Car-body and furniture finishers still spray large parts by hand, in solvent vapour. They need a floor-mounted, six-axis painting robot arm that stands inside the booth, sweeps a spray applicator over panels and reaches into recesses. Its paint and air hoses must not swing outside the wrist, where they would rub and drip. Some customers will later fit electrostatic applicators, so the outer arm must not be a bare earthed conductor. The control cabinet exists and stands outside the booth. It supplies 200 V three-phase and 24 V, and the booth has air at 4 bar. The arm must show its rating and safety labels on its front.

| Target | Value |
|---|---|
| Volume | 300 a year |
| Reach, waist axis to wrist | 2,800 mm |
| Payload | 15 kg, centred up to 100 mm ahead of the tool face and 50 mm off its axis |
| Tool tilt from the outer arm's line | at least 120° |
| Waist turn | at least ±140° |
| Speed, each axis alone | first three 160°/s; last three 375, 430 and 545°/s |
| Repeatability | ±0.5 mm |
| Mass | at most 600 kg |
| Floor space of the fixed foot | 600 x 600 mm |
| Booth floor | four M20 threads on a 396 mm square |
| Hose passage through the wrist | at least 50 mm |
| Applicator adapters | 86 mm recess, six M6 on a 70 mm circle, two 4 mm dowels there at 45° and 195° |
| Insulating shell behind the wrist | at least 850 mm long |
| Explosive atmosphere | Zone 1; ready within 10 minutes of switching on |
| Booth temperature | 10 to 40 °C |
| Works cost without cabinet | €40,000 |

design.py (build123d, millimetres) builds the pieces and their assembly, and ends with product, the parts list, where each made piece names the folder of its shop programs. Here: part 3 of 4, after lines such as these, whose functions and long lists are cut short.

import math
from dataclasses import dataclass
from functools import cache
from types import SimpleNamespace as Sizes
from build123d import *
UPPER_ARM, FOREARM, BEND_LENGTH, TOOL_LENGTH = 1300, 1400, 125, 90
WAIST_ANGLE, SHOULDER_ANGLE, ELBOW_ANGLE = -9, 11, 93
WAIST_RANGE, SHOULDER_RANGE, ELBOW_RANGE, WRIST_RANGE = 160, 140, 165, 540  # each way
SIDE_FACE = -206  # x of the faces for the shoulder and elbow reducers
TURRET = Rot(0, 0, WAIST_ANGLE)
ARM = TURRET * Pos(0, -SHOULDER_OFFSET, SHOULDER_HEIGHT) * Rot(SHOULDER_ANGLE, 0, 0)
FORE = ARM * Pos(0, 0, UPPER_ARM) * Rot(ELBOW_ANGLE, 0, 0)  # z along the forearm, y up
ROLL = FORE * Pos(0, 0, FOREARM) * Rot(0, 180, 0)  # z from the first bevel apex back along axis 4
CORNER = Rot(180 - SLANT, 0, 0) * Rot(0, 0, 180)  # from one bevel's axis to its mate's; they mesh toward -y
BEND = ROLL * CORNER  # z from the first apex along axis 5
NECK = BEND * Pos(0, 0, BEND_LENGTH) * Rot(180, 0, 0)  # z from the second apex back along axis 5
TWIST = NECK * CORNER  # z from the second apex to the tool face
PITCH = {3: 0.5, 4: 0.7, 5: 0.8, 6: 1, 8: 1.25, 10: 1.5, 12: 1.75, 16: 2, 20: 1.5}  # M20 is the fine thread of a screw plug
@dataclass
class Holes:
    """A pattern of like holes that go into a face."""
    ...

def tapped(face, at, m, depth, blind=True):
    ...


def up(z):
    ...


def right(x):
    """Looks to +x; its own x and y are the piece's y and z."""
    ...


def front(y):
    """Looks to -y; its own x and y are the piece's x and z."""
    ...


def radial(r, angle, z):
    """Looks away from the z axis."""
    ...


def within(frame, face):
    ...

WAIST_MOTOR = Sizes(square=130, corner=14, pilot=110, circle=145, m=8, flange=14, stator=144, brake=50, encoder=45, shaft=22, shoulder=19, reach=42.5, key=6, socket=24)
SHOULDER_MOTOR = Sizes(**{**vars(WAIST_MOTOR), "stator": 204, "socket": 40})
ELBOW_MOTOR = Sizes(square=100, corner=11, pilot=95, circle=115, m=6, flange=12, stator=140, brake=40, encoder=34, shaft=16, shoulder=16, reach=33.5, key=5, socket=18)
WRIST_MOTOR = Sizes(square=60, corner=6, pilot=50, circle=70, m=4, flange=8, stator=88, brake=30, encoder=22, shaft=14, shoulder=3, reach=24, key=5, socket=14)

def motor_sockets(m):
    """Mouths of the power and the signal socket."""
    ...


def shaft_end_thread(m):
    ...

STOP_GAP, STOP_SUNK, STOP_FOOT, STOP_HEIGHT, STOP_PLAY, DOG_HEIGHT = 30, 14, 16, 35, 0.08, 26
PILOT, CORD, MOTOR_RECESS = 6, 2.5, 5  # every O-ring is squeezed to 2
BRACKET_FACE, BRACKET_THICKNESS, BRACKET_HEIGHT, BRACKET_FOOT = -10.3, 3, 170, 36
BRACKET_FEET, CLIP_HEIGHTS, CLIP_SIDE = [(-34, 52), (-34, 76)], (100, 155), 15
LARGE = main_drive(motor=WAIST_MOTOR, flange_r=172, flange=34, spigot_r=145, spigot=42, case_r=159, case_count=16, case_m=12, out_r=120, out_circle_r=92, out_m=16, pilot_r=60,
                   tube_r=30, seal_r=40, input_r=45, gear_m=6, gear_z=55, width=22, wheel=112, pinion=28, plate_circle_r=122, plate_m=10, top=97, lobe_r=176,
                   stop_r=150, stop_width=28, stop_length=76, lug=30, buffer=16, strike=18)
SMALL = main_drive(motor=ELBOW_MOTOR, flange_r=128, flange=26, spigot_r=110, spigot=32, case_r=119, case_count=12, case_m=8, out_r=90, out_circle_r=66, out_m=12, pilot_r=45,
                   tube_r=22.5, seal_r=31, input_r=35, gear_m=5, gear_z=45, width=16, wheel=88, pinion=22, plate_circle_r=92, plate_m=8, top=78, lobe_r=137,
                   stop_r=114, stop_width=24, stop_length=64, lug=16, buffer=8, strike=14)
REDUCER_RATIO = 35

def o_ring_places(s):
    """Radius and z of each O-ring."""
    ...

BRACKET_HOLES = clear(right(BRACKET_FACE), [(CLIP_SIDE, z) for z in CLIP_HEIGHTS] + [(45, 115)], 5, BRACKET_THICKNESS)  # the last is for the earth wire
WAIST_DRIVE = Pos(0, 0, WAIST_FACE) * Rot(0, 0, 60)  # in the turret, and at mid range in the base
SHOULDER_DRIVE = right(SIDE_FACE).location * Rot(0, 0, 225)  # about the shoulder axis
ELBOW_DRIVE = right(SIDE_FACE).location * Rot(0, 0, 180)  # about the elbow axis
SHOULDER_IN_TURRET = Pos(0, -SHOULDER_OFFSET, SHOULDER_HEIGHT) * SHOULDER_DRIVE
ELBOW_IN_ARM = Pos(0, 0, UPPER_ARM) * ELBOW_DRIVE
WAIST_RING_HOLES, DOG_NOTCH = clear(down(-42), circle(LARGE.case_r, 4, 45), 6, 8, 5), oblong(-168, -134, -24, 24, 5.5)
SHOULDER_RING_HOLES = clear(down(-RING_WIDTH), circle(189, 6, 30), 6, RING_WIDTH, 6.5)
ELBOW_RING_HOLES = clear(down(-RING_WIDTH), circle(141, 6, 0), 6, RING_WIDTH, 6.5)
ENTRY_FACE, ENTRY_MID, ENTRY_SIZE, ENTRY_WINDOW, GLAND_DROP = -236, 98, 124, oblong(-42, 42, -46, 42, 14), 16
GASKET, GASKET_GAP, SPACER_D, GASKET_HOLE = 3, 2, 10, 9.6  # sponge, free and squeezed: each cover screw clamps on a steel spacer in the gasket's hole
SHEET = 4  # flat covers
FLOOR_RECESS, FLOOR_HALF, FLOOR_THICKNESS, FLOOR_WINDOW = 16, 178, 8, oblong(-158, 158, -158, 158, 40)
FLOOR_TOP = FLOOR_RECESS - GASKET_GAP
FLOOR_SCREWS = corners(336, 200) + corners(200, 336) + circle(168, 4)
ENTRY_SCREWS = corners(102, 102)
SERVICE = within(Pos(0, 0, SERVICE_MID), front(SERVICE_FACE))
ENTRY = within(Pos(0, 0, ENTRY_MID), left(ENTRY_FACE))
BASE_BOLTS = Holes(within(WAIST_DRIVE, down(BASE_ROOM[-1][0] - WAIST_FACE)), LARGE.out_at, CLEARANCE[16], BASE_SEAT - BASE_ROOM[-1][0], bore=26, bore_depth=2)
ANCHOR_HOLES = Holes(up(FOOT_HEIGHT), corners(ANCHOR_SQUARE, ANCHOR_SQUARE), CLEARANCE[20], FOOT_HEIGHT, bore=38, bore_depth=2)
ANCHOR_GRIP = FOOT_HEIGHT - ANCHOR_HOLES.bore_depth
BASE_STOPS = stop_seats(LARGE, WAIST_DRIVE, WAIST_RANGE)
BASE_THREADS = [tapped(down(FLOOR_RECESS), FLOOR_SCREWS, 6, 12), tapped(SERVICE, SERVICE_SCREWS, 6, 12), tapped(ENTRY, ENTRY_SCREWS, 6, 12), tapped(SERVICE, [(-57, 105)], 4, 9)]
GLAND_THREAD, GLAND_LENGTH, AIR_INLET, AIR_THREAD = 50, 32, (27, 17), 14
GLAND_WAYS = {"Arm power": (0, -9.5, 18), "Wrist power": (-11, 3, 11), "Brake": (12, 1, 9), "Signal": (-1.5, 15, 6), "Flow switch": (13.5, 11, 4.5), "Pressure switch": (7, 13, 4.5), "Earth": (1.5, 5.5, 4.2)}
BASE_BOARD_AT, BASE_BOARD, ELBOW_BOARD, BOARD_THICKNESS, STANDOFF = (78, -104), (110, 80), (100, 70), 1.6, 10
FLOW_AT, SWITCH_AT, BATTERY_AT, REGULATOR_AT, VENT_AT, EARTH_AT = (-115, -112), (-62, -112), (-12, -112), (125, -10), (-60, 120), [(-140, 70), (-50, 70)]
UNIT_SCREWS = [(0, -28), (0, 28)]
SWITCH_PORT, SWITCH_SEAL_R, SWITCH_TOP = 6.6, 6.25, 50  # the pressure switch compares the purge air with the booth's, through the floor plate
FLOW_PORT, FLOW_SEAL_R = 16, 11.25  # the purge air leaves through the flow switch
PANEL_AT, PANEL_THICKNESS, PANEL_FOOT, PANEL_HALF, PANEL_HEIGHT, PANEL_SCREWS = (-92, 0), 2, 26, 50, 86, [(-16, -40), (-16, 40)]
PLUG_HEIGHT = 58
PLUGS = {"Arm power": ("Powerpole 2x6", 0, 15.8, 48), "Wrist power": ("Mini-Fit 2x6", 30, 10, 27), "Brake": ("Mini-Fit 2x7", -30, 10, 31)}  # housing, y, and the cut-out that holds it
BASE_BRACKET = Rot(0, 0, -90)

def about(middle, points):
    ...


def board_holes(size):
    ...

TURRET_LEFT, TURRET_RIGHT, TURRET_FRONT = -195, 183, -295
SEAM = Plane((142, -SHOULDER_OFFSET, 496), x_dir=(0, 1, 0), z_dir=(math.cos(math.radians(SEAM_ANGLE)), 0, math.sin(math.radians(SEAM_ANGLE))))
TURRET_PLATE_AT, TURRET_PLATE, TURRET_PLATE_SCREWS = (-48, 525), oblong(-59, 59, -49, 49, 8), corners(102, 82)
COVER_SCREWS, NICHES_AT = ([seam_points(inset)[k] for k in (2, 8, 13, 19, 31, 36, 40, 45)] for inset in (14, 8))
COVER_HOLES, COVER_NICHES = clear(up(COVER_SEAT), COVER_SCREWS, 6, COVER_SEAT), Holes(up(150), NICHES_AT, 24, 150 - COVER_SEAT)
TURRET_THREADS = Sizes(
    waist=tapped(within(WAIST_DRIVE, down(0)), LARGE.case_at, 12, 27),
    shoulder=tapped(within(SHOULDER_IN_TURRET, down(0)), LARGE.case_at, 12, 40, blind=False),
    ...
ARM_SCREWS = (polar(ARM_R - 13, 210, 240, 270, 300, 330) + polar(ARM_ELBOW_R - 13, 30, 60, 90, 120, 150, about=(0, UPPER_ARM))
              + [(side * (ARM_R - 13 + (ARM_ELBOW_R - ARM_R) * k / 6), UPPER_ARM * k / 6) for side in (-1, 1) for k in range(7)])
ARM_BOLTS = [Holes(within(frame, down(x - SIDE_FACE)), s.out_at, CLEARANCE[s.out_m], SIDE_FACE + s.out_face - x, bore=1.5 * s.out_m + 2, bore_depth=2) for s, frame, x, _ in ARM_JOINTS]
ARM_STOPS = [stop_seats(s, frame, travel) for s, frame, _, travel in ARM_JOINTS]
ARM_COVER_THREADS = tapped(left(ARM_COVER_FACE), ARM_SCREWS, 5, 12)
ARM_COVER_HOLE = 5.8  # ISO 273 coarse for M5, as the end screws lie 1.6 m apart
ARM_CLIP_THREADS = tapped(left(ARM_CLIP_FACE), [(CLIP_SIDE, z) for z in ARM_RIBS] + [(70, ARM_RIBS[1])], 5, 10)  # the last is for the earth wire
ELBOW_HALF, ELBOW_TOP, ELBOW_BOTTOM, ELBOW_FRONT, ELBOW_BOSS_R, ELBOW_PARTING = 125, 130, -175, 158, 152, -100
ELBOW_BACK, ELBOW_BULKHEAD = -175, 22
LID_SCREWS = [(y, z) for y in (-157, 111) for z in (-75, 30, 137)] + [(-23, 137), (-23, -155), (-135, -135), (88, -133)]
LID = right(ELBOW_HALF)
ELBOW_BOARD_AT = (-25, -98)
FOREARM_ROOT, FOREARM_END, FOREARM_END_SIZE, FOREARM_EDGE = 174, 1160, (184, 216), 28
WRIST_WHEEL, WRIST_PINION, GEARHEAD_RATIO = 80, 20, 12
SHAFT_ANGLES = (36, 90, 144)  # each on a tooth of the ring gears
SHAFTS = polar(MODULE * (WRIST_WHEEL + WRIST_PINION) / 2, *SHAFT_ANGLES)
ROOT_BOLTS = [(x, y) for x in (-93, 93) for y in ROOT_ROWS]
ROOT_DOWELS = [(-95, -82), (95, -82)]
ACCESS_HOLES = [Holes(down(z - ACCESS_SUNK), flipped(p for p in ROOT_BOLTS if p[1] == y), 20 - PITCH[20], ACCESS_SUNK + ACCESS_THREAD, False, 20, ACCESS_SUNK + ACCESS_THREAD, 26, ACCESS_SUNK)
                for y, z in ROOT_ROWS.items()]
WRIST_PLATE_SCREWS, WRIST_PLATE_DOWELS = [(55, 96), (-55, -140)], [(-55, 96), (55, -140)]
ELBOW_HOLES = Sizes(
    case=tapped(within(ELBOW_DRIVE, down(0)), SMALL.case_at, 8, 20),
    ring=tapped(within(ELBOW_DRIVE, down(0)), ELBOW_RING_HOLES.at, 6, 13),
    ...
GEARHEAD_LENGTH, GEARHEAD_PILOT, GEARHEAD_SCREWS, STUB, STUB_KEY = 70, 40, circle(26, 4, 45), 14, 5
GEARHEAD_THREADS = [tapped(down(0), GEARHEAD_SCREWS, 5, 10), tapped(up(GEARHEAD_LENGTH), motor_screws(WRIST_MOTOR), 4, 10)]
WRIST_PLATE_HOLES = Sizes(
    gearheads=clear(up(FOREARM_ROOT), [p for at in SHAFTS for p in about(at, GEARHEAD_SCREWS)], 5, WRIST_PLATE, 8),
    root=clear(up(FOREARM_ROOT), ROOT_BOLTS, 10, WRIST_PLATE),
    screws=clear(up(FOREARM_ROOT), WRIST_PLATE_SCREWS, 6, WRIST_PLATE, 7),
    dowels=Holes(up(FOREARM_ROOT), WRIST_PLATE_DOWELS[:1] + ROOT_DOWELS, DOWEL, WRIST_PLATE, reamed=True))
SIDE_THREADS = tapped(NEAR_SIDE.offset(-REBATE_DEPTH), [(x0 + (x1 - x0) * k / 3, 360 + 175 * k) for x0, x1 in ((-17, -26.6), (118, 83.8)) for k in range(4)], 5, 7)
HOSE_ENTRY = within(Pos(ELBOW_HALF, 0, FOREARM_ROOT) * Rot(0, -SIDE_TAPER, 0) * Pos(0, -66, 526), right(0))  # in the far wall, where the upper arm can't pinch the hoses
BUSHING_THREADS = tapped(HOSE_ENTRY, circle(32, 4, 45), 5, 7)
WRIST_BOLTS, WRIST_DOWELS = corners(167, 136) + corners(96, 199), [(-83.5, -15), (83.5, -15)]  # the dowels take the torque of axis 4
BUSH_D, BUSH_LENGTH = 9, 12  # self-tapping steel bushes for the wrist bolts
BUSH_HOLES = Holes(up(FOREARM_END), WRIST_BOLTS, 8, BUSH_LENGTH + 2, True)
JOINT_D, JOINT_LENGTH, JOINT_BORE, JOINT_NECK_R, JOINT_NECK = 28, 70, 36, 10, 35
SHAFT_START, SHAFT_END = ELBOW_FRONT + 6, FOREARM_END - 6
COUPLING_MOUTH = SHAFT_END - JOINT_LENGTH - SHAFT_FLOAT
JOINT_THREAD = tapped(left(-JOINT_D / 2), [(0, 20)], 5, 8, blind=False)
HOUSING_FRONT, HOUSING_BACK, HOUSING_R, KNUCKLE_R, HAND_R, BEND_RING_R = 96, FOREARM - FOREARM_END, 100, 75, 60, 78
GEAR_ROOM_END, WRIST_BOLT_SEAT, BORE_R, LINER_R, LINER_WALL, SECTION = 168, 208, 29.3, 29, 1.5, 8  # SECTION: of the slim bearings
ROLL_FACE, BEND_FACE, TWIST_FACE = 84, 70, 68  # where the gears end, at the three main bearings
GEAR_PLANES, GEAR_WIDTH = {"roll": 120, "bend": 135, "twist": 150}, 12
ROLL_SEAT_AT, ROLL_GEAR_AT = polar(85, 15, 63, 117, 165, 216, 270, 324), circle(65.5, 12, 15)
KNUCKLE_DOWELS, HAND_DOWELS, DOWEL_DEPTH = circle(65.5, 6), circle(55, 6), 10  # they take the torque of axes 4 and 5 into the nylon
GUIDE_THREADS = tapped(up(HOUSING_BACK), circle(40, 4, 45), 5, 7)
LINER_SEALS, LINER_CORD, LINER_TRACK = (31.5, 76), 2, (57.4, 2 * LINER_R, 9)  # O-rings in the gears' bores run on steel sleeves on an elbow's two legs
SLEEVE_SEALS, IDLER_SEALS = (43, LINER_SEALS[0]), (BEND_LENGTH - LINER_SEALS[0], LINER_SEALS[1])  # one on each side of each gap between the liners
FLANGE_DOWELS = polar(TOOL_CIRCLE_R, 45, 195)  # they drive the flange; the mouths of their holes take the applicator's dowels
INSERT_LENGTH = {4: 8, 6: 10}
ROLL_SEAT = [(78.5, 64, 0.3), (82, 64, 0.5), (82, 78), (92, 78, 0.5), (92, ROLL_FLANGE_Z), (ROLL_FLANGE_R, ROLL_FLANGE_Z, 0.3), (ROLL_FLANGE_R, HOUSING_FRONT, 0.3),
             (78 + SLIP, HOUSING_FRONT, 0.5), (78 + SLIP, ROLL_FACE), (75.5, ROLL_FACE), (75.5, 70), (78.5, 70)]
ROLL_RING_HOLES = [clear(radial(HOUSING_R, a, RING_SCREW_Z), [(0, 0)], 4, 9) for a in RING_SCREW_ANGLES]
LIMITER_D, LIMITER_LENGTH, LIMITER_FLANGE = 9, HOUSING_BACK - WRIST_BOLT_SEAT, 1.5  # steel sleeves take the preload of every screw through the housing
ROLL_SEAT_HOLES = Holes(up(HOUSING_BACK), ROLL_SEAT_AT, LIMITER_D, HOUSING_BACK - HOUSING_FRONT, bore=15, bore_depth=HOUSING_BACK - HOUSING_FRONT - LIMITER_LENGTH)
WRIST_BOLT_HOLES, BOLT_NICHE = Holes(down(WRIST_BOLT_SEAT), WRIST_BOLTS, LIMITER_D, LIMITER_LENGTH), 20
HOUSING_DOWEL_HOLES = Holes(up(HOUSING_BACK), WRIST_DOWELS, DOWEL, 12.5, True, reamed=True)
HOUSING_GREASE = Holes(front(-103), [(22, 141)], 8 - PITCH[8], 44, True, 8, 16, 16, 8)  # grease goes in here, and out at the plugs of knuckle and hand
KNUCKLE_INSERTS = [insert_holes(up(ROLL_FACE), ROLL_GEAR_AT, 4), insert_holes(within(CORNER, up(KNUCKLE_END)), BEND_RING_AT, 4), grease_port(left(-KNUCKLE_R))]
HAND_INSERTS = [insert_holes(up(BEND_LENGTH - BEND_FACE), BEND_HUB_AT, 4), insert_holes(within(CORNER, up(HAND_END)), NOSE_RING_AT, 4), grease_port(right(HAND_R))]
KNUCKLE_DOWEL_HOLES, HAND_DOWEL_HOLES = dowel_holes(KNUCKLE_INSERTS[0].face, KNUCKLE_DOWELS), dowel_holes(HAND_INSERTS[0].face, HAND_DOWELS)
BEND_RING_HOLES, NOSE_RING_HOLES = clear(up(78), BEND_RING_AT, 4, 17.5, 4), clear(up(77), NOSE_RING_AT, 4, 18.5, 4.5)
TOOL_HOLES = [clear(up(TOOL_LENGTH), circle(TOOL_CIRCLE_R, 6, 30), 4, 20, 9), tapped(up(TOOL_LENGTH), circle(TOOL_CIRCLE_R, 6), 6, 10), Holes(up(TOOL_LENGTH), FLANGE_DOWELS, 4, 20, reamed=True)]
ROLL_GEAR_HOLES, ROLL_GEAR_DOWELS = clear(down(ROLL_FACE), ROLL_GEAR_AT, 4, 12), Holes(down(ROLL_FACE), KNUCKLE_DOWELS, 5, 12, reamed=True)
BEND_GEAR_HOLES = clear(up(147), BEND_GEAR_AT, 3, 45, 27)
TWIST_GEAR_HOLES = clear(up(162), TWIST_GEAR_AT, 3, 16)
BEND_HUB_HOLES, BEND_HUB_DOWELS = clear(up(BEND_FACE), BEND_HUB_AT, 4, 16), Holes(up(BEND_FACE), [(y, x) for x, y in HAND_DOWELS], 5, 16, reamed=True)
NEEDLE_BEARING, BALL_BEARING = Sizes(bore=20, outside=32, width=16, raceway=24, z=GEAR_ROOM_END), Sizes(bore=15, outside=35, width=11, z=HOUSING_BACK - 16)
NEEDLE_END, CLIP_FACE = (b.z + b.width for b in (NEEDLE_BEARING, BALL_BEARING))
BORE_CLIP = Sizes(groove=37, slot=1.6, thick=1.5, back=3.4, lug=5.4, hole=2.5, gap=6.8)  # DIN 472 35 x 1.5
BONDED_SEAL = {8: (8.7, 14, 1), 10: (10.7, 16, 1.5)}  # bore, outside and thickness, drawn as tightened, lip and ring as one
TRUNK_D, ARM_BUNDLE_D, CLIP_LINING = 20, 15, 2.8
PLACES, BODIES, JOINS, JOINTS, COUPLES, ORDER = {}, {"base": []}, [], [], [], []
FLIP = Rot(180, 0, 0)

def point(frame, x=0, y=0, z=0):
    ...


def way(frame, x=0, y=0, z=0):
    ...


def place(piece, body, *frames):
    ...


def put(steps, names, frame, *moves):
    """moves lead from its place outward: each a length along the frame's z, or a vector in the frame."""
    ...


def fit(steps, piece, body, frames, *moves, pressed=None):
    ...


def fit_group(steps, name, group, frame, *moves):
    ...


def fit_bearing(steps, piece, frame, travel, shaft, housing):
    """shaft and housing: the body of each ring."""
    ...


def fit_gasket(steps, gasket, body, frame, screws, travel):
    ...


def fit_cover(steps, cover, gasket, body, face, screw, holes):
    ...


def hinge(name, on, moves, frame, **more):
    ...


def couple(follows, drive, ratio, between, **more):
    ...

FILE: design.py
def motor_parts(name, body, rotor_body, frame, rotor_frame):
    return [place(f"{name} motor {part}", body, frame)[0] for part in ("stator", "brake", "encoder")] + place(f"{name} motor rotor", rotor_body, rotor_frame)


WAIST = Sizes(name="waist", size="Large", s=LARGE, motor=WAIST_MOTOR, case="turret", out="base", at=TURRET * WAIST_DRIVE, out_at=WAIST_DRIVE, sense=-1, sockets=180)
SHOULDER = Sizes(name="shoulder", size="Large", s=LARGE, motor=SHOULDER_MOTOR, case="turret", out="upper arm", at=TURRET * SHOULDER_IN_TURRET, out_at=ARM * SHOULDER_DRIVE, sense=1, sockets=0)
ELBOW = Sizes(name="elbow", size="Small", s=SMALL, motor=ELBOW_MOTOR, case="forearm", out="upper arm", at=FORE * ELBOW_DRIVE, out_at=ARM * ELBOW_IN_ARM, sense=-1, sockets=0)


def fit_o_ring(steps, j, part, body, frame, travel):
    fit(steps, f"{j.size} {part} O-ring", body, frame * Pos(0, 0, o_ring_places(j.s)[part][1]), travel)


def fit_reducer(steps, j, ring, ring_screw, ring_holes):
    s, unit, inner = j.s, [], j.name + " input"
    case, j.output, j.input = put(unit, place(j.size + " reducer case", j.case, j.at) + place(j.size + " reducer output", j.out, j.out_at) + place(j.size + " reducer input", inner, j.at), j.at)
    fit(unit, j.size + " output seal", j.case, j.at * Pos(0, 0, -s.flange), -70, pressed=case)
    fit_o_ring(unit, j, "tube", j.out, j.out_at, -40)
    fit(unit, j.size + " cable tube", j.out, j.out_at, -200)
    fit(unit, "Screw M5x12", j.out, [j.out_at * p for p in s.tube_holes.seats()], 40)
    j.gear = fit(unit, j.size + " centre gear", inner, j.at, 80)
    fit(unit, "Screw M6x20" if s is LARGE else "Screw M5x16", inner, [j.at * p for p in s.gear_holes.seats()], 70)
    fit(unit, "Dowel", j.case, [j.at * Pos(x, y, s.spigot - 12) for x, y in s.dowel_at], 90, pressed=case)
    fit_o_ring(unit, j, "plate", j.case, j.at, 80)
    fit_o_ring(unit, j, "output", j.out, j.out_at, -40)
    fit_group(steps, j.name + " reducer", unit, j.at, -130)
    fit(steps, "Screw M12x45" if s is LARGE else "Screw M8x35", j.case, [j.at * p for p in s.case_holes.seats()], 120)
    fit(steps, ring, j.case, j.at, -110)
    fit(steps, ring_screw, j.case, [j.at * p for p in ring_holes.seats()], 100)


def fit_stops(steps, j, body, frame, seats):
    frames = [frame * seat.face.location for seat in seats]
    stops = put(steps, place(j.size + " stop", body, *frames), frames[0], 70)
    fit(steps, "Screw M10x25", body, [at * p for at in frames for p in j.s.stop_holes.seats()], 80)
    for stop, at in zip(stops, frames):
        faces = [at * radial(j.s.lug / 2, a, (STOP_FOOT + STOP_HEIGHT) / 2).location for a in (90, 270)]
        JOINS.extend([name, stop, "glue"] for name in put(steps, place(j.size + " buffer", body, *faces), at, 70))


def way_out(j, lift):
    """From a drive's motor side, out through the turret's opening or the elbow's lid."""
    return [lift, tuple(way(WAIST_DRIVE.inverse(), 450, -60))] if j is WAIST else [420]


def fit_motor_plate(steps, j, frame, *moves):
    s, unit = j.s, []
    plate = fit(unit, j.size + " motor plate", j.case, j.at)
    fit(unit, j.size + " tube seal", j.case, j.at * Pos(0, 0, s.top) * FLIP, -30, pressed=plate)
    inlet, outlet = (j.at * p for p in s.grease_thread.seats())
    fit(unit, "Grease nipple", j.case, inlet, 30)
    fit(unit, "Bonded seal M8", j.case, outlet, 30)
    fit(unit, "Grease plug", j.case, outlet * Pos(0, 0, BONDED_SEAL[8][2]), 30)
    fit(unit, f"Bonded seal M{s.plate_m}", j.case, [j.at * p for p in s.plate_holes.seats()], 50)
    fit_o_ring(unit, j, "motor", j.case, j.at * Pos(s.centres), 30)
    fit_group(steps, j.name + " motor plate", unit, frame, *moves)
    fit(steps, f"Screw M{s.plate_m}x40", j.case, [j.at * p for p in s.plate_holes.seats(BONDED_SEAL[s.plate_m][2])], *way_out(j, 230))

def fit_motor(steps, j, frame, *moves):
    s, m, unit, rotor = j.s, j.motor, [], j.name + " rotor"
    j.motor_at, turn = j.at * Pos(s.centres, 0, s.top) * Rot(0, 0, j.sockets), j.at * Pos(s.centres, 0, 0) * Rot(0, 0, 180 + 180 / s.pinion)
    j.parts = put(unit, motor_parts(j.name.title(), j.case, rotor, j.motor_at, turn * Pos(0, 0, s.top)), j.at)
    pinion = fit(unit, j.size + " pinion", rotor, turn * Pos(0, 0, s.gear_z - 1), -50)
    fit(unit, "Pinion washer", rotor, turn * Pos(0, 0, s.gear_z - 1) * FLIP, 30)
    fit(unit, "Screw M8x20", rotor, turn * Pos(0, 0, s.gear_z - 4) * FLIP, 40)
    fit_group(steps, j.name + " motor", unit, frame, *moves)
    fit(steps, "Screw M8x25" if s is LARGE else "Screw M6x20", j.case, [j.at * p for p in s.motor_threads.seats(m.flange)], *way_out(j, 260))
    hinge(j.name + " input", j.case, j.name + " input", j.at * Pos(0, 0, s.spigot / 2))
    hinge(rotor, j.case, rotor, j.motor_at)
    couple(j.name + " input", j.name, j.sense * REDUCER_RATIO, [j.input, j.output], unit=True)
    couple(rotor, j.name + " input", -s.wheel / s.pinion, [pinion, j.gear])


LUG = 1  # thickness of a ring terminal, and of the lock washer on it


def fit_earth_screws(steps, body, frames):
    fit(steps, "Earth washer", body, [p * Pos(0, 0, LUG) for p in frames], 110)
    fit(steps, "Earth screw", body, [p * Pos(0, 0, 2 * LUG) for p in frames], 110)


def fit_bracket(steps, name, body, at, clip, height, frame, *moves, earthed=False):
    unit, seat, stud = [], at * BRACKET_HOLES.seats()[height], at * BRACKET_HOLES.seats()[-1]
    fit(unit, "Cable bracket", body, at)
    held = fit(unit, clip, body, seat, 40)
    for screw, hole in [("Screw M5x12", seat)] + [("Earth bolt", stud)] * earthed:  # the earth wire's ring terminals lie under the bolt's head
        fit(unit, screw, body, hole * Pos(0, 0, 2), 40)
        fit(unit, "Lock nut", body, hole * Pos(0, 0, -BRACKET_THICKNESS) * FLIP, 30)
    fit_group(steps, name + " cable bracket", unit, frame, *moves)
    put(steps, place("Screw M5x10", body, *(at * Pos(x, y, BRACKET_THICKNESS) for x, y in BRACKET_FEET)), frame, *moves)
    return held


def assemble_turret():
    fit(ORDER, "Base", "base", Location())  # on a stand that is open below, until the robot goes to its booth
    fit_stops(ORDER, WAIST, "base", Location(), BASE_STOPS)
    unit = []
    fit(unit, "Turret", "turret", TURRET)
    fit_reducer(unit, WAIST, "Waist ring", "Button screw M6x12", WAIST_RING_HOLES)  # the low heads lie sunk in the ring, clear of the stop
    fit_reducer(unit, SHOULDER, "Shoulder ring", "Screw M6x25", SHOULDER_RING_HOLES)
    fit_motor_plate(unit, WAIST, TURRET, 160, (0, -60, 0), (500, 0, 0))
    fit_motor_plate(unit, SHOULDER, TURRET, (70, 0, 0), (0, 10, -20), (450, 0, 0))
    fit_motor(unit, WAIST, TURRET, 60, (0, -100, 0), 80, (400, 0, 0))
    WAIST.clip = fit_bracket(unit, "waist", "turret", WAIST.at * Pos(0, 0, LARGE.top), "Trunk clip", 1, TURRET, 100, (0, -130, 0), (450, 0, 0), earthed=True)
    fit_motor(unit, SHOULDER, TURRET, (450, 0, 0))
    SHOULDER.clip = fit_bracket(unit, "shoulder", "turret", SHOULDER.at * Pos(0, 0, LARGE.top), "Arm clip", 1, TURRET, (400, 0, 0))
    fit(unit, "Turret plate", "turret", TURRET * front(TURRET_FRONT).location * Pos(*TURRET_PLATE_AT), 40)
    fit(unit, "Button screw M4x8", "turret", [TURRET * p for p in TURRET_THREADS.plate.seats(2)], 40)
    fit_group(ORDER, "turret", unit, TURRET, 100)
    fit(ORDER, "Screw M16x60", "base", BASE_BOLTS.seats(), 330)


FLOOR = Pos(0, 0, FLOOR_TOP)


def fit_board(steps, board, size, body, frame):
    fit(steps, "Standoff", body, [frame * Pos(x, y) for x, y in board_holes(size)], 30)
    fit(steps, board, body, frame * Pos(0, 0, STANDOFF), 30)
    fit(steps, "Screw M3x6", body, [frame * Pos(x, y, STANDOFF + BOARD_THICKNESS) for x, y in board_holes(size)], 30)


def assemble_base():
    unit = []
    fit(unit, "Floor plate", "base", FLOOR * Pos(0, 0, -FLOOR_THICKNESS))
    fit_gasket(unit, "Floor gasket", "base", FLOOR, FLOOR_SCREWS, 30)
    fit(unit, "Switch O-ring", "base", FLOOR * Pos(*SWITCH_AT, 0.75), 30)
    fit(unit, "Outlet O-ring", "base", FLOOR * Pos(*FLOW_AT, 0.75), 30)
    fit_board(unit, "Base board", BASE_BOARD, "base", FLOOR * Pos(*BASE_BOARD_AT))
    fit(unit, "Plug panel", "base", FLOOR * Pos(*PANEL_AT), 50)
    fit(unit, "Screw M4x8", "base", [FLOOR * Pos(x, y, PANEL_THICKNESS) for x, y in about(PANEL_AT, PANEL_SCREWS)], 110)
    for piece, at in (("Purge regulator", REGULATOR_AT), ("Flow switch", FLOW_AT), ("Pressure switch", SWITCH_AT), ("Battery pack", BATTERY_AT)):
        fit(unit, piece, "base", FLOOR * Pos(*at), 110)
        fit(unit, "Screw M4x8", "base", [FLOOR * Pos(x, y, 3) for x, y in about(at, UNIT_SCREWS)], 110)
    fit(unit, "Relief vent", "base", FLOOR * Pos(*VENT_AT), 110)
    fit_earth_screws(unit, "base", [FLOOR * Pos(*at) for at in EARTH_AT])
    base_clip = fit_bracket(unit, "base", "base", FLOOR * BASE_BRACKET, "Trunk clip", 0, FLOOR, 120)
    fit_group(ORDER, "floor plate", unit, FLOOR, -240)
    fit(ORDER, "Button screw M6x20", "base", BASE_THREADS[0].seats(GASKET_GAP + FLOOR_THICKNESS), 70)
    unit, plate = [], ENTRY.offset(GASKET_GAP).location
    fit_gasket(ORDER, "Entry gasket", "base", ENTRY.location, ENTRY_SCREWS, 60)
    fit(unit, "Entry plate", "base", plate)
    fit(unit, "Cable gland", "base", plate * Pos(0, -GLAND_DROP, SHEET), 40)
    fit(unit, "Gland nut", "base", plate * Pos(0, -GLAND_DROP, -7), -30)
    fit(unit, "Air inlet", "base", plate * Pos(*AIR_INLET, SHEET), 40)
    fit(unit, "Air inlet nut", "base", plate * Pos(*AIR_INLET, -4), -30)
    fit_group(ORDER, "entry plate", unit, plate, 60)
    fit(ORDER, "Button screw M6x16", "base", BASE_THREADS[2].seats(GASKET_GAP + SHEET), 80)
    fit(ORDER, "Button screw M4x8", "base", BASE_THREADS[3].seats(), 40)  # for the booth's bonding strap
    return base_clip


def assemble_upper_arm():
    unit = []
    fit(unit, "Upper arm", "upper arm", ARM)
    for j, seats in zip((SHOULDER, ELBOW), ARM_STOPS):
        fit_stops(unit, j, "upper arm", ARM, seats)
    *seats, stud = (ARM * p for p in ARM_CLIP_THREADS.seats())
    clips = put(unit, place("Arm clip", "upper arm", *seats), ARM, (-110, 0, 0))
    fit(unit, "Screw M5x10", "upper arm", [p * Pos(0, 0, 2) for p in seats], 110)
    fit_earth_screws(unit, "upper arm", [stud])
    fit_group(ORDER, "upper arm", unit, ARM, (-120, 0, 0))
    fit(ORDER, "Screw M16x60", "upper arm", [ARM * p for p in ARM_BOLTS[0].seats()], 220)
    return clips


def shaft_frame(k):
    """On the axis of a wrist pinion, turned with it, level with the first apex."""
    return ROLL * Pos(*SHAFTS[k]) * Rot(0, 0, SHAFT_ANGLES[k] + 180 + 180 / WRIST_PINION)


WRIST_AXES = [Sizes(name=name, k=k, body=name + " shaft", head=ROLL * Pos(*SHAFTS[k], FOREARM - ELBOW_FRONT)) for k, name in enumerate(GEAR_PLANES)]


def assemble_elbow():
    unit, drives = [], []
    housing = fit(unit, "Elbow housing", "forearm", FORE)
    fit_reducer(unit, ELBOW, "Elbow ring", "Screw M6x25", ELBOW_RING_HOLES)
    fit_motor_plate(unit, ELBOW, FORE, (120, 0, 0), (0, -9.5, 0), (220, 0, 0))
    fit_motor(unit, ELBOW, FORE, (330, 0, 0))
    ELBOW.clip = fit_bracket(unit, "elbow", "forearm", ELBOW.at * Pos(0, 0, SMALL.top), "Arm clip", 1, FORE, (280, 0, 0), earthed=True)
    fit(unit, "Dowel", "forearm", [FORE * Pos(x, y, ELBOW_FRONT - 14) for x, y in WRIST_PLATE_DOWELS], 40, pressed=housing)
    fit(drives, "Wrist motor plate", "forearm", FORE)
    for w in WRIST_AXES:
        geared, rotor, turn = [], w.name + " rotor", shaft_frame(w.k) * Pos(0, 0, FOREARM - ELBOW_FRONT)
        _, output, hub = put(geared, place("Gearhead case", "forearm", w.head) + place("Gearhead output", w.body, turn) + place("Gearhead input", rotor, turn), turn)
        w.motor_at = w.head * Pos(0, 0, GEARHEAD_LENGTH)
        w.parts = put(geared, motor_parts("Wrist", "forearm", rotor, w.motor_at, turn * Pos(0, 0, GEARHEAD_LENGTH)), turn, 50)
        fit(geared, "Screw M4x16", "forearm", [w.head * p for p in GEARHEAD_THREADS[1].seats(WRIST_MOTOR.flange)], 170)
        fit_group(drives, w.name + " gearmotor", geared, turn, 270)
        hinge(rotor, "forearm", rotor, w.motor_at)
        couple(rotor, w.body, GEARHEAD_RATIO, [hub, output], unit=True)
    fit(drives, "Screw M5x16", "forearm", [FORE * p for p in WRIST_PLATE_HOLES.gearheads.seats()], 60)
    fit_group(unit, "wrist drives", drives, FORE, 260)
    fit(unit, "Screw M6x20", "forearm", [FORE * p for p in WRIST_PLATE_HOLES.screws.seats()], 60)
    fit_group(ORDER, "elbow", unit, FORE, (120, 0, 0))
    fit(ORDER, "Screw M12x45", "upper arm", [ARM * p for p in ARM_BOLTS[1].seats()], 220)


def assemble_forearm():
    for w in WRIST_AXES:
        unit, along = [], shaft_frame(w.k) * Pos(0, 0, FOREARM) * FLIP
        tube = fit(unit, "Shaft tube", w.body, along * Pos(0, 0, SHAFT_START + JOINT_LENGTH))
        for piece, end in (("Rear joint", Pos(0, 0, SHAFT_START)), ("Shaft coupling", Pos(0, 0, COUPLING_MOUTH) * FLIP)):
            JOINS.append([fit(unit, piece, w.body, along * end, -30), tube, "weld"])
        fit_group(ORDER, w.body, unit, along, 60)
        fit(ORDER, "Set screw", w.body, along * Pos(0, 0, SHAFT_START) * JOINT_THREAD.seats(-2)[0], 20)
    fit(ORDER, "Dowel", "forearm", [FORE * Pos(x, y, FOREARM_ROOT - 12) for x, y in ROOT_DOWELS], 40, pressed="Wrist motor plate-1")
    unit = []
    forearm = fit(unit, "Forearm", "forearm", FORE)
    for x, y in ROOT_BOLTS:
        fit(unit, "Root sleeve", "forearm", FORE * Pos(x, y, FOREARM_ROOT), 20, (-x, -y, 0), -80, pressed=forearm)
    fit(unit, "Threaded bush", "forearm", [FORE * p for p in BUSH_HOLES.seats()], 30)
    fit_group(ORDER, "forearm", unit, FORE, 1050)
    fit(ORDER, "Screw M10x55", "forearm", [FORE * Pos(x, y, ELBOW_FRONT - ELBOW_BULKHEAD) * FLIP for x, y in ROOT_BOLTS], 380)
    fit(ORDER, "Access plug", "forearm", [FORE * p for holes in ACCESS_HOLES for p in holes.seats()], 70)


GAP_DOWN, TOOTH_DOWN = Rot(0, 0, -90), Rot(0, 0, 90)  # how a bevel gear stands to its mate


def assemble_wrist():
    """The faces round the gear rooms are closed with liquid gasket."""
    wrist, core, knuckle_unit, hand_unit, hub_unit, idler_unit, nose_unit, flange_unit = ([] for _ in range(8))

    def seated(rings, shaft=None, housing=None):
        JOINS.extend([ring, seat + "-1", "press"] for ring, seat in zip(rings, (shaft, housing)) if seat)

    def fit_liner_seals(steps, body, frame, heights, travel):
        for z in heights:
            fit(steps, "Liner O-ring", body, frame * Pos(0, 0, z), travel)

    def fit_elbow_liner(body, frame):
        unit = []
        liner = fit(unit, "Elbow liner", body, frame)
        for leg, z in zip((frame, frame * CORNER), LINER_SEALS):
            JOINS.append([fit(unit, "Liner track", body, leg * Pos(0, 0, z - LINER_TRACK[2] / 2), 30), liner, "glue"])
        fit_group(core, body + " liner", unit, frame, -15.5, tuple(way(CORNER, z=130)))

    fit(core, "Bend sleeve", "bend sleeve", ROLL * GAP_DOWN)
    seated(fit_bearing(core, "Twist sleeve bearing", ROLL * Pos(0, 0, 42), 90, "twist sleeve", "bend sleeve"), housing="Bend sleeve")
    fit(core, "Twist sleeve", "twist sleeve", ROLL * GAP_DOWN, -150)
    fit_liner_seals(core, "twist sleeve", ROLL, SLEEVE_SEALS, -40)
    fit(core, "Sleeve spacer", "twist sleeve", ROLL * Pos(0, 0, 50), 120)
    seated(fit_bearing(core, "Twist sleeve bearing", ROLL * Pos(0, 0, 92), 80, "twist sleeve", "bend sleeve"), housing="Bend sleeve")
    for z in (86, 94):
        seated(fit_bearing(core, "Bend sleeve bearing", ROLL * Pos(0, 0, z), 80, "bend sleeve", "knuckle"), "Bend sleeve")
    fit(core, "Roll gear", "knuckle", ROLL, 90)
    fit(core, "Bend gear", "bend sleeve", ROLL, 70)
    fit(core, "Screw M3x25", "bend sleeve", [ROLL * p for p in BEND_GEAR_HOLES.seats()], 70)
    fit(core, "Sleeve spacer", "twist sleeve", ROLL * Pos(0, 0, 100), 70)
    fit(core, "Twist gear", "twist sleeve", ROLL, 30)
    fit(core, "Screw M3x25", "twist sleeve", [ROLL * p for p in TWIST_GEAR_HOLES.seats()], 50)
    fit(core, "Shell dowel", "knuckle", [ROLL * p for p in KNUCKLE_DOWEL_HOLES.seats(-DOWEL_DEPTH)], -80, pressed="Roll gear-1")
    fit_bearing(core, "Roll bearing", ROLL * Pos(0, 0, ROLL_FACE), -100, "knuckle", "forearm")
    ring = fit(core, "Roll seat", "forearm", ROLL, -100)
    fit(core, "Roll seal", "forearm", ROLL * Pos(0, 0, ROLL_SEAT[0][1]), -70, pressed=ring)
    fit(core, "Roll ring", "forearm", ROLL, -100)
    for holes in ROLL_RING_HOLES:
        fit(core, "Countersunk screw", "forearm", ROLL * holes.seats()[0], 30)
    knuckle, hand = fit(knuckle_unit, "Knuckle", "knuckle", ROLL), fit(hand_unit, "Hand", "hand", NECK)
    for piece, in_knuckle, in_hand in zip(("Insert M4", "Insert M4", "Insert M6"), KNUCKLE_INSERTS, HAND_INSERTS):
        fit(knuckle_unit, piece, "knuckle", [ROLL * p for p in in_knuckle.seats()], 30, pressed=knuckle)
        fit(hand_unit, piece, "hand", [NECK * p for p in in_hand.seats()], 30, pressed=hand)
    fit(knuckle_unit, "Wrist plug", "knuckle", ROLL * KNUCKLE_INSERTS[2].seats()[0], 30)
    fit(hand_unit, "Wrist plug", "hand", NECK * HAND_INSERTS[2].seats()[0], 30)
    fit(knuckle_unit, "Roll track", "knuckle", ROLL, 40, pressed=knuckle)
    fit(hand_unit, "Bend track", "hand", NECK, 30, pressed=hand)
    fit_group(core, "knuckle", knuckle_unit, ROLL, -100)
    fit(core, "Screw M4x20", "knuckle", [ROLL * Pos(x, y, ROLL_FACE + ROLL_GEAR_HOLES.depth) for x, y in ROLL_GEAR_AT], 110)
    fit_elbow_liner("knuckle", ROLL)
    fit(core, "Bend spacer", "knuckle", BEND, 40)

    fit(hub_unit, "Bend hub", "hand", BEND * TOOTH_DOWN)
    fit(hub_unit, "Shell dowel", "hand", [NECK * p for p in HAND_DOWEL_HOLES.seats(-DOWEL_DEPTH)], -30, pressed="Bend hub-1")
    fit_bearing(hub_unit, "Bend bearing", BEND * Pos(0, 0, BEND_FACE - SECTION), 30, "hand", "knuckle")
    fit(idler_unit, "Idler", "idler", BEND * TOOTH_DOWN)
    for z, travel in ((48, -50), (60, 70)):  # pressed on by their inner rings on the bench; the outer rings then slide into the hub
        seated(fit_bearing(idler_unit, "Idler bearing", BEND * Pos(0, 0, z), travel, "idler", "hand"), "Idler")
    fit_liner_seals(idler_unit, "idler", BEND, IDLER_SEALS[::-1], 50)
    fit_group(hub_unit, "idler", idler_unit, BEND, 80)
    ring = fit(hub_unit, "Bend ring", "knuckle", BEND, 60)
    fit(hub_unit, "Bend seal", "knuckle", BEND * Pos(0, 0, 78) * FLIP, -60, pressed=ring)
    fit_group(hub_unit, "hand shell", hand_unit, BEND, 70)
    fit(hub_unit, "Screw M4x25", "hand", [NECK * p for p in HAND_INSERTS[0].seats(BEND_HUB_HOLES.depth)], 80)
    fit_group(core, "hand", hub_unit, BEND, 80)
    fit(core, "Screw M4x25", "knuckle", [BEND * p for p in BEND_RING_HOLES.seats()], 160)
    fit_elbow_liner("hand", NECK)
    fit(core, "Nose spacer", "hand", TWIST, 60, pressed=hand)

    hub = fit(nose_unit, "Twist hub", "flange", TWIST * TOOTH_DOWN)
    fit(nose_unit, "Flange dowel", "flange", [TWIST * Pos(x, y, 62) for x, y in FLANGE_DOWELS], 30, pressed=hub)
    fit_bearing(nose_unit, "Twist bearing", TWIST * Pos(0, 0, TWIST_FACE - SECTION), 30, "flange", "hand")
    fit_group(core, "twist hub", nose_unit, TWIST, 80)
    ring = fit(core, "Nose ring", "hand", TWIST, 40)
    fit(core, "Twist seal", "hand", TWIST * Pos(0, 0, 77) * FLIP, -30, pressed=ring)
    fit(core, "Screw M4x25", "hand", [TWIST * p for p in NOSE_RING_HOLES.seats()], 40)
    fit(flange_unit, "Tool flange", "flange", TWIST)
    fit_liner_seals(flange_unit, "flange", TWIST, LINER_SEALS[1:], -20)
    fit_group(core, "tool flange", flange_unit, TWIST, 80)
    fit(core, "Screw M4x20", "flange", [TWIST * p for p in TOOL_HOLES[0].seats()], 50)

    fit(wrist, "Wrist housing", "forearm", ROLL)
    fit(wrist, "Grease nipple", "forearm", ROLL * HOUSING_GREASE.seats()[0], 30)
    for w in WRIST_AXES:
        at, pinion = shaft_frame(w.k), w.name.title() + " pinion"
        seated(fit_bearing(wrist, "Needle bearing", at * Pos(0, 0, NEEDLE_BEARING.z), -110, w.body, "forearm"), pinion, "Wrist housing")
        JOINS.append([fit(wrist, "Bearing clip", "forearm", at * Pos(0, 0, NEEDLE_BEARING.z - BORE_CLIP.thick), -110), "Wrist housing-1", "snap"])
        hinge(w.body, "forearm", w.body, at * Pos(0, 0, (NEEDLE_END + BALL_BEARING.z) / 2))
        # The wrist is a differential: a ring gear rides on the sleeves outside it, and its pinion turns with their sum. The couple gives its own sleeve's share
        couple(w.body, ("roll", "bend sleeve", "twist sleeve")[w.k], -WRIST_WHEEL / WRIST_PINION, [pinion + "-1", w.name.title() + " gear-1"])
        fit(wrist, pinion, w.body, at, -210)
        parts = [place("Pinion bearing " + part, body, at * Pos(0, 0, BALL_BEARING.z))[0] for part, body in (("inner ring", w.body), ("outer ring", "forearm"), ("balls", "forearm"))]
        seated(put(wrist, parts, at, 70), pinion, "Wrist housing")
        for clip, body, groove in (("Pinion clip", w.body, pinion), ("Bearing clip", "forearm", "Wrist housing")):
            JOINS.append([fit(wrist, clip, body, at * Pos(0, 0, CLIP_FACE), 60), groove + "-1", "snap"])
        fit(wrist, "Pinion key", w.body, at, (20, 0, 0), 60, pressed=pinion + "-1")
        joint = at * Pos(0, 0, FOREARM - SHAFT_END)
        fit(wrist, "Front joint", w.body, joint, 60)
        fit(wrist, "Set screw", w.body, joint * JOINT_THREAD.seats(-2)[0], 20)
    fit(wrist, "Hose liner", "forearm", ROLL, -160, pressed="Wrist housing-1")
    fit_group(wrist, "wrist gears", core, ROLL, -140)
    fit(wrist, "Bolt sleeve", "forearm", [ROLL * p for p in ROLL_SEAT_HOLES.seats()], 330)
    fit(wrist, "Screw M6x45", "forearm", [ROLL * p for p in ROLL_SEAT_HOLES.seats(LIMITER_FLANGE)], 340)
    fit(wrist, "Dowel", "forearm", [ROLL * p for p in HOUSING_DOWEL_HOLES.seats(-12)], 40, pressed="Wrist housing-1")
    fit(wrist, "Hose guide", "forearm", ROLL * Pos(0, 0, HOUSING_BACK), 60)
    fit(wrist, "Nylon screw", "forearm", [ROLL * p for p in GUIDE_THREADS.seats(SHEET)], 60)
    fit_group(ORDER, "wrist", wrist, ROLL, -320)  # a hand in the forearm's side opening leads each shaft onto its spline
    for piece, lift in (("Bolt sleeve", 0), ("Screw M6x45", LIMITER_FLANGE)):
        for (x, y), seat in zip(WRIST_BOLTS, WRIST_BOLT_HOLES.seats(lift)):
            fit(ORDER, piece, "forearm", ROLL * seat, 70, (x, y, 0))


LID_INSIDE = FORE * LID.offset(GASKET_GAP).location


def close_covers():
    unit, seam = [], TURRET * SEAM.location
    fit_cover(ORDER, "Service cover", "Service gasket", "base", SERVICE, "Button screw M6x16", BASE_THREADS[1])
    fit_gasket(ORDER, "Cover gasket", "turret", seam, COVER_SCREWS, 250)
    fit(ORDER, "Motor cover", "turret", seam * Pos(0, 0, GASKET_GAP), 250)
    fit(ORDER, "Screw M6x20", "turret", [seam * p for p in COVER_HOLES.seats(GASKET_GAP)], 280)
    face = within(ARM, ARM_COVER_THREADS.face)
    fit_cover(ORDER, "Arm cover", "Arm gasket", "upper arm", face, "Button screw M5x16", Holes(face, ARM_SCREWS, ARM_COVER_HOLE, SHEET))
    fit_gasket(ORDER, "Lid gasket", "forearm", FORE * LID.location, LID_SCREWS, 60)
    fit(unit, "Elbow lid", "forearm", LID_INSIDE)
    fit_board(unit, "Elbow board", ELBOW_BOARD, "forearm", LID_INSIDE * Pos(*ELBOW_BOARD_AT) * FLIP)
    fit_group(ORDER, "elbow lid", unit, LID_INSIDE, 80)
    fit(ORDER, "Button screw M5x16", "forearm", [FORE * p for p in ELBOW_HOLES.lid.seats(GASKET_GAP + SHEET)], 60)
    fit(ORDER, "Forearm cover", "forearm", FORE * SIDE_THREADS.face.location, 60)
    fit(ORDER, "Nylon screw", "forearm", [FORE * p for p in SIDE_THREADS.seats(SHEET)], 60)
    fit(ORDER, "Hose bushing", "forearm", FORE * HOSE_ENTRY.location, 60)
    fit(ORDER, "Nylon screw", "forearm", [FORE * p for p in BUSHING_THREADS.seats(SHEET)], 60)


def anchor():
    for (x, y), seat in zip(ANCHOR_HOLES.at, ANCHOR_HOLES.seats()):
        fit(ORDER, "Anchor bolt", "base", seat, 80, (x, y, 0))


def link_axes():
    across = right(SIDE_FACE).location
    for name, on, moves, frame, travel, angle in (
            ("waist", "base", "turret", WAIST.at, WAIST_RANGE, WAIST_ANGLE), ("shoulder", "turret", "upper arm", ARM * across, SHOULDER_RANGE, SHOULDER_ANGLE),
            ("elbow", "upper arm", "forearm", FORE * across, ELBOW_RANGE, ELBOW_ANGLE), ("roll", "forearm", "knuckle", ROLL * Pos(0, 0, ROLL_FACE), WRIST_RANGE, 0),
            ("bend", "knuckle", "hand", BEND * Pos(0, 0, BEND_FACE), WRIST_RANGE, 0), ("twist", "hand", "flange", TWIST * Pos(0, 0, TWIST_FACE), WRIST_RANGE, 0)):
        hinge(name, on, moves, frame, range=[-travel - angle, travel - angle])
    hinge("bend sleeve", "knuckle", "bend sleeve", ROLL * Pos(0, 0, 94))
    hinge("idler", "hand", "idler", NECK * Pos(0, 0, 67))
    hinge("twist sleeve", "bend sleeve", "twist sleeve", ROLL * Pos(0, 0, 71))
    couple("bend sleeve", "bend", -1, ["Bend sleeve-1", "Bend hub-1"])
    couple("idler", "twist", -1, ["Idler-1", "Twist hub-1"])
    couple("twist sleeve", "idler", 1, ["Twist sleeve-1", "Idler-1"])


# ---------------------------------------------------------------- list of pieces
GREY, BEIGE, GREEN, PALE = "#9b9995 paint", "#cdb98f plastic", "#2f3d30 paint", "#c2bec2 paint"
CAST, PLATE, SHEET_ALU, ALLOY, CASE_STEEL = "aluminium A356", "aluminium 6061-T6", "aluminium 5052-H32", "alloy steel 42CrMo4", "case-hardening steel 16MnCr5"
MADE = [
    ("ductile iron", GREEN, ["Base"]),
    (CAST, GREY, ["Turret", "Motor cover", "Upper arm", "Elbow housing"]),
    (SHEET_ALU, GREY, ["Arm cover", "Elbow lid"]),
    (SHEET_ALU, PALE, ["Service cover"]),
    (SHEET_ALU, "#a39a8e paint", ["Turret plate"]),
    (PLATE, GREY, ["Waist ring", "Wrist motor plate"]),
    (PLATE, "aluminium", ["Shoulder ring", "Elbow ring", "Small motor plate"]),
    ("ductile iron", "blackened steel", ["Large motor plate"]),
    (ALLOY, "#cdbfa4 paint", ["Bend ring", "Nose ring", "Bend spacer", "Nose spacer", "Tool flange"]),
    ("stainless steel 420", "ground steel", ["Roll track", "Bend track"]),
    ("mild steel S235", "zinc steel", ["Floor plate", "Entry plate", "Cable bracket", "Plug panel"]),
    ("structural steel S355", "blackened steel", ["Shaft tube", "Shaft coupling"]),
    (ALLOY, "blackened steel", ["Large stop", "Small stop", "Roll seat"]),
    ("TPU", "black rubber", ["Large buffer", "Small buffer"]),
    ("stainless steel 303", "stainless steel", ["Root sleeve"]),
    (ALLOY, "steel", ["Large cable tube", "Small cable tube", "Large centre gear", "Small centre gear", "Roll gear", "Bend gear", "Twist gear", "Roll pinion", "Bend pinion", "Twist pinion",
                      "Bend sleeve", "Bend hub", "Twist sleeve", "Idler", "Twist hub", "Sleeve spacer"]),
    (CASE_STEEL, "steel", ["Large pinion", "Small pinion"]),
    ("PA6", BEIGE, ["Forearm", "Knuckle", "Forearm cover", "Hose bushing", "Hose guide"]),  # soaked to the booth's humidity before they are milled, so that they keep their sizes
    ("FR4", BEIGE, ["Wrist housing"]),  # a block of glass-fibre epoxy laminate, its layers square to axis 4
    ("PA12", BEIGE, ["Roll ring", "Hand"]),
    ("PTFE", "black plastic", ["Hose liner"]),
    ("PA12", "black plastic", ["Elbow liner"]),
    ("foam", "black rubber", ["Floor gasket", "Service gasket", "Entry gasket", "Cover gasket", "Arm gasket", "Lid gasket"]),  # closed-cell FKM sponge, for the solvents
    ("FR4", "green plastic", ["Base board", "Elbow board"]),
]


def threads(*patterns):
    return [{"male": False, "d": h.thread, "pitch": PITCH[h.thread], "from": point(p), "to": point(p, z=-h.thread_depth)} for h in patterns for p in h.seats()]


def stud(d, pitch, length):
    return [{"male": True, "d": d, "pitch": pitch, "from": [0, 0, 0], "to": [0, 0, -length]}]


def nut(d, pitch, height):
    return [{"male": False, "d": d, "pitch": pitch, "from": [0, 0, height], "to": [0, 0, 0]}]


def bought(name, material, finish, grams=None, **more):
    return {"bought": name, "material": material, "finish": finish, **({"grams": grams} if grams else {}), **more}

def piece_list():
    pieces = {name: {"folder": name.lower().replace(" ", "_"), "material": material, "finish": finish} for material, finish, names in MADE for name in names}
    for prefix, standard in (("Screw ", "ISO4762 "), ("Button screw ", "ISO7380 ")):
        pieces |= {name: {"bought": name.replace(prefix, standard)} for name in PLACES if name.startswith(prefix)}
    pieces |= {f"Insert M{m}": {"bought": f"INSERT M{m}x{length}"} for m, length in INSERT_LENGTH.items()}
    for size, s, rating, grams in (("Large", LARGE, "3136 N m, 7840 peak", (20100, 30200, 1400)), ("Small", SMALL, "980 N m, 2450 peak", (8600, 13200, 700))):
        unit = f"hollow cycloidal reducer {REDUCER_RATIO}:1 with main bearings, {2 * s.flange_r} mm, {rating}"
        for part, g, holes in zip(("case", "output", "input"), grams, (s.case_threads, s.out_threads, s.input_threads)):
            pieces[f"{size} reducer {part}"] = bought(unit, "steel", "blackened steel" if part == "case" else "ground steel", g, threads=threads(*holes))
        pieces[size + " output seal"] = bought(f"rotary shaft seal {2 * s.out_r} x {2 * s.out_r + 20} x 12, type A, FKM", "rubber", "#5a3a2a rubber")
        pieces[size + " tube seal"] = bought(f"rotary shaft seal {2 * s.tube_r:g} x {2 * s.seal_r} x 8, type A, FKM", "rubber", "#5a3a2a rubber")
        for part, (r, _) in o_ring_places(s).items():
            pieces[f"{size} {part} O-ring"] = {"bought": f"ORING {2 * r - CORD:g}x{CORD}"}
    pieces |= {f"Bonded seal M{m}": bought("bonded seal M{}, {} x {} x {}, nitrile".format(m, *size), "zinc steel", "zinc steel") for m, size in BONDED_SEAL.items()}
    for name, rating, brake, grams in (("Waist", "3 kW, 14.3 N m, 43 peak, 4000 rpm", 16, (8600, 3000, 400, 3900)), ("Shoulder", "5 kW, 23.9 N m, 72 peak, 4000 rpm", 32, (12800, 3000, 400, 5500)),
                                       ("Elbow", "2 kW, 6.4 N m, 19 peak, 6000 rpm", 9, (4700, 1400, 250, 2000)), ("Wrist", "600 W, 1.9 N m, 6.7 peak, 6000 rpm", 2, (1150, 450, 60, 500))):
        seal = "" if name == "Wrist" else "oil seal, "  # the main motors' shafts stand in their reducers' grease
        unit = f"AC servo motor 200 V, {rating}, with {seal}24 V brake that holds {brake} N m, and absolute encoder"
        for part, finish, g in zip(("stator", "brake", "encoder", "rotor"), ("black paint", "dark grey paint", "#c0281e plastic", "steel"), grams):
            holes = {"threads": threads(shaft_end_thread(ELBOW_MOTOR if name == "Elbow" else WAIST_MOTOR))} if part == "rotor" and name != "Wrist" else {}
            pieces[f"{name} motor {part}"] = bought(unit, "plastic" if part == "encoder" else "steel", finish, g, **holes)
    for part, g, holes in (("case", 600, GEARHEAD_THREADS), ("output", 300, []), ("input", 200, [])):
        pieces["Gearhead " + part] = bought(f"planetary gearbox {GEARHEAD_RATIO}:1, 60 frame, 44 N m", "steel", "steel", g, threads=threads(*holes))
    for name, (bore, kind) in SLIM_BEARINGS.items():
        for ring in ("inner", "outer"):
            pieces[f"{name} {ring} ring"] = bought(f"{kind} bearing {bore} x {bore + 2 * SECTION} x {SECTION}", "bearing steel", "ground steel")
    pieces |= {"Pinion bearing " + part: bought("deep groove ball bearing 15 x 35 x 11 (6202-2RS C3)", "bearing steel", "ground steel") for part in ("inner ring", "outer ring", "balls")}
    pieces |= {f"Needle bearing {ring} ring": bought("needle roller bearing with inner ring 20 x 32 x 16 (NKI 20/16 C3)", "bearing steel", "ground steel") for ring in ("inner", "outer")}
    pieces |= {name: bought("rotary shaft seal {} x {} x {}, PTFE lip".format(*size), "rubber", "#9c8352 rubber") for name, size in WRIST_SEALS.items()}
    pieces |= {name: bought(f"cushioned harness clamp {d} mm for an M5 screw", "zinc steel", "zinc steel", g) for name, d, g in (("Trunk clip", TRUNK_D, 13), ("Arm clip", ARM_BUNDLE_D, 10))}
    return pieces | {
        "Anchor bolt": bought("hexagon head screw M20, drawn down to the floor", "steel", "blackened steel", threads=stud(20, 2.5, ANCHOR_GRIP), hosted=True),
        "Earth screw": {"bought": "ISO4762 M5x8"},
        "Earth bolt": {"bought": "ISO4762 M5x12"},
        "Earth washer": bought("serrated lock washer 5.3 x 9 x 1", "steel", "zinc steel"),
        "Lock nut": {"bought": "ISO7040 M5"},
        "Grease plug": {"bought": "ISO4762 M8x12"},
        "Flange dowel": {"bought": "ISO2338 4x20"},
        "Shell dowel": {"bought": "ISO2338 5x20"},
        "Countersunk screw": {"bought": "ISO10642 M4x16"},
        "Wrist plug": {"bought": "ISO7380 M6x10"},
        "Liner O-ring": {"bought": f"ORING {2 * LINER_R}x{LINER_CORD}", "material": "rubber FKM"},
        "Liner track": bought("shaft wear sleeve {} x {} x {}, hardened".format(*LINER_TRACK), "stainless steel", "ground steel"),
        "Bolt sleeve": bought(f"flanged compression limiter 6.4 x {LIMITER_D} x {LIMITER_LENGTH}", "stainless steel", "stainless steel"),
        "Threaded bush": bought(f"self-tapping threaded insert M6, {BUSH_D} x {BUSH_LENGTH}", "stainless steel", "stainless steel",
                                threads=stud(BUSH_D, -1, BUSH_LENGTH) + threads(tapped(up(0), [(0, 0)], 6, BUSH_LENGTH))),
        "Access plug": bought("screw plug DIN 908 M20 x 1.5 with captive seal", "steel", "zinc steel", threads=stud(20, PITCH[20], 14)),
        "Rear joint": bought("needle universal joint DIN 808, 14 x 28, booted, hardened keyed hub and weld end", "steel", "blackened steel", 280, threads=threads(JOINT_THREAD)),
        "Front joint": bought("needle universal joint DIN 808, 14 x 28, booted, hardened keyed hub and spline with wiper", "steel", "blackened steel", 370, threads=threads(JOINT_THREAD)),
        "Switch O-ring": {"bought": f"ORING {2 * SWITCH_SEAL_R - CORD:g}x{CORD}"},
        "Outlet O-ring": {"bought": f"ORING {2 * FLOW_SEAL_R - CORD:g}x{CORD}"},
        "Spacer washer": bought("spacer washer 6.4 x 10 x 2", "stainless steel", "stainless steel"),
        "Set screw": {"bought": "ISO4026 M5x5"},
        "Nylon screw": bought("button head screw M5 x 10, nylon", "plastic", BEIGE, threads=stud(5, PITCH[5], 10)),
        "Dowel": {"bought": "ISO2338 8x24"},
        "Pinion clip": bought("shaft circlip DIN 471 15 x 1, groove 14.3 x 1.1", "spring steel", "blackened spring steel"),
        "Bearing clip": bought("bore circlip DIN 472 35 x 1.5, groove 37 x 1.6", "spring steel", "blackened spring steel"),
        "Pinion key": bought("parallel key DIN 6885 A 5 x 5 x 25", "steel", "steel"),
        "Pinion washer": bought("washer ISO 7094 M8, 9 x 28 x 3", "steel", "zinc steel"),
        "Grease nipple": bought("grease nipple DIN 71412 A M8", "steel", "zinc steel", threads=stud(8, PITCH[8], 6)),
        "Standoff": bought("hexagon standoff M3 x 10, male and female", "brass", "brass", threads=stud(3, PITCH[3], 4) + threads(tapped(up(STANDOFF), [(0, 0)], 3, 7))),
        "Cable gland": bought("EMC cable gland M50 x 1.5, Ex e, with seven-hole seal and screen contact", "brass", "black paint", 280, threads=stud(GLAND_THREAD, 1.5, 14)),
        "Gland nut": bought("earthing locknut M50 x 1.5", "brass", "brass", threads=nut(GLAND_THREAD, 1.5, 7)),
        "Air inlet": bought("push-in bulkhead union for 6 mm hose, M14 x 1, with face seal", "brass", "black paint", threads=stud(AIR_THREAD, 1, 24)),
        "Air inlet nut": bought("locknut M14 x 1", "brass", "brass", threads=nut(AIR_THREAD, 1, 4)),
        "Purge regulator": bought("air pressure regulator 5 mbar, with a purge bypass that opens above 3 bar at its inlet, 6 mm push-in ports", "aluminium", "aluminium", 260),
        "Pressure switch": bought("differential pressure switch 0.8 mbar, dry contact for an Ex ia circuit, reference port in its foot", "plastic", "grey plastic", 110),
        "Flow switch": bought("purge outlet valve 10 mbar with spark arrestor and flow switch 150 L/min, dry contact for an Ex ia circuit", "aluminium", "aluminium", 190),
        "Relief vent": bought("relief vent with spark arrestor M12, 25 mbar", "brass", "brass", 45, threads=stud(12, PITCH[12], 8)),
        "Battery pack": bought("encoder backup battery pack, alkaline, 4.5 V, in its holder", "plastic", "black plastic", 130),
    }


SLIM_BEARINGS = {"Roll bearing": (140, "crossed roller"), "Bend bearing": (120, "crossed roller"), "Twist bearing": (80, "crossed roller"),
                 "Bend sleeve bearing": (100, "four-point thin section"), "Idler bearing": (80, "four-point thin section"), "Twist sleeve bearing": (70, "four-point thin section")}
WRIST_SEALS = {"Roll seal": (145, 157, 6), "Bend seal": (125, 135, 4), "Twist seal": (85, 95, 4)}


# ---------------------------------------------------------------- wiring
def data_nets(*axes):
    return [f"D{axis}{side}" for axis in axes for side in "PN"]


def encoder_nets(axis):
    """Three twisted pairs, and the drain wire of their screen."""
    return ["+5V", "GND", "VBAT", "GND", *data_nets(axis), "SCREEN"]


CONTROL_NETS = ["+24V_IN", "GND", "VBAT", "GND", *data_nets(1, 2, 3, 4, 5, 6), "SCREEN"]
ARM_CABLES = [["+24V", "GND", *data_nets(3, 4), "SCREEN"], ["VBAT", "GND", *data_nets(5, 6), "SCREEN"]]
ARM_NETS = [net for nets in ARM_CABLES for net in nets + ["SCREEN"]]  # a row of the plug for each cable

PHASES, BRAKE_LINES = {"U": "red", "V": "white", "W": "black", "PE": "green-yellow"}, {"BRAKE": "brown", "BRAKE_RTN": "grey"}
# Size and amps: the mean over a painting cycle, but for the shoulder, which holds the arm out, its motor's rated current
MOTOR_WIRES = {1: ("AWG12", 12), 2: ("AWG10", 25.9), 3: ("AWG14", 9), 4: ("AWG18", 3), 5: ("AWG18", 3), 6: ("AWG18", 3)}
BRAKE_WIRES = {1: ("AWG22", 0.9), 2: ("AWG20", 0.9), 3: ("AWG16", 0.6), 4: ("AWG22", 0.3), 5: ("AWG22", 0.3), 6: ("AWG22", 0.3)}  # the shoulder's and elbow's plugs take no thinner wire
# The contacts of each motor's power socket for U, V, W, earth and the brake's pair. The waist's M23 is 5 + PE, with earth as its third contact
MOTOR_PINS = dict.fromkeys(MOTOR_WIRES, (1, 2, 3, 4, 5, 6)) | {1: (1, 2, 6, 3, 4, 5)}
CORE_COLOURS = ("red", "black", "white", "brown", "green", "yellow", "grey", "pink", "blue", "violet")
HOSE, ENCODER_CABLE = {"kind": "PU hose", "d": 6}, {"kind": "3x2x0.14 twisted pair screened robot cable", "d": 4}
OUTSIDE = ENTRY.offset(GASKET_GAP + SHEET).location


def end(on, by, frame, at=(0, 0, 0), out=(0, 0, 1), row=(1, 0, 0), **more):
    return {"on": on, "by": by, "at": point(frame, *at), "out": way(frame, *out), "row": way(frame, *row), **more}


def motor_end(j, signal, by, **more):
    m = getattr(j, "motor", WRIST_MOTOR)
    return end(j.parts[2 if signal or m is WRIST_MOTOR else 0], by, j.motor_at * motor_sockets(m)[signal].location, keyed="by its length and a numbered sleeve", **more)


def panel_end(name, side):
    by, y, *_ = PLUGS[name]
    return end("Plug panel-1", by, FLOOR * Pos(*PANEL_AT), (-PANEL_THICKNESS, y, PLUG_HEIGHT), (side, 0, 0), (0, 0, 1))


def held(clip):
    piece, number = clip.split("-")
    frame, r = PLACES[piece][int(number) - 1], (TRUNK_D if piece == "Trunk clip" else ARM_BUNDLE_D) / 2 + CLIP_LINING
    return {"by": clip, "at": point(frame, -r - 5, 0, r), "along": way(frame, y=1)}


def led(frame, *places):
    return [point(frame, *p) for p in places]


def tied(*via):
    return {"via": list(via), "cover": "ties"}


def panel_lines(name):
    """What a plug on the panel carries, from pin 1 on."""
    axes = {"Arm power": (1, 2, 3), "Wrist power": (4, 5, 6), "Brake": BRAKE_WIRES}[name]
    lines, wires, first = (BRAKE_LINES, BRAKE_WIRES, len(PHASES)) if name == "Brake" else (PHASES, MOTOR_WIRES, 0)
    return [Sizes(net=f"{line}{axis}", motor=f"m{axis}.{MOTOR_PINS[axis][first + k]}", size=wires[axis][0], colour=colour, amps=wires[axis][1] * (line != "PE")) for axis in axes for k, (line, colour) in enumerate(lines.items())]


def cores(nets, first=1, second=1):
    return [[net, str(first + k), str(second + k), "bare" if net == "SCREEN" else CORE_COLOURS[k % len(CORE_COLOURS)], 0.2 if net[0] in "+G" else 0.01] for k, net in enumerate(nets)]


def inlet(name, ends, inside, *more_runs, **content):
    """From the cabinet through its own hole in the gland."""
    x, y, _ = GLAND_WAYS[name]
    hole = OUTSIDE * Pos(x, y - GLAND_DROP)
    return {"name": name + " inlet", "after": LAST_SCREW, "ends": {"controller": {"by": "open", "at": point(hole, z=40), "out": way(hole, z=-1)}, **ends},
            "holds": {"gland": {"by": "Cable gland-1", "at": point(hole, z=20), "along": way(hole, z=1)}}, "runs": [["controller", 20, "gland", *inside], *more_runs], **content}


def inlet_cable(name, kind, to, wires):
    return [{"kind": kind, "d": GLAND_WAYS[name][2], "from": "controller", "to": to, "cores": wires}]


def panel_inlet(name, size, length):
    """The gland earths its screen; the jacket ends just inside, and the cores go on to the plug."""
    (x, y, _), lines = GLAND_WAYS[name], list(enumerate(panel_lines(name), 1))
    ends = {"jacket": {"by": "strip", "at": point(OUTSIDE, x, y - GLAND_DROP, -22), "along": way(OUTSIDE, z=1)}, "plug": panel_end(name, -1) | {"mates": "Trunk." + name, "fitted_in_place": True}}
    return inlet(name, ends, [42, "jacket"], ["jacket", length, "plug"],
                 cables=inlet_cable(name, f"12x{size} PTFE screened cable 600 V", "jacket", [[w.net, str(k), str(k), w.colour, w.amps] for k, w in lines]),
                 wires=[[w.net, f"jacket.{k}", f"plug.{k}", f"{size} mm2 PTFE 600 V {w.colour}", w.amps] for k, w in lines])
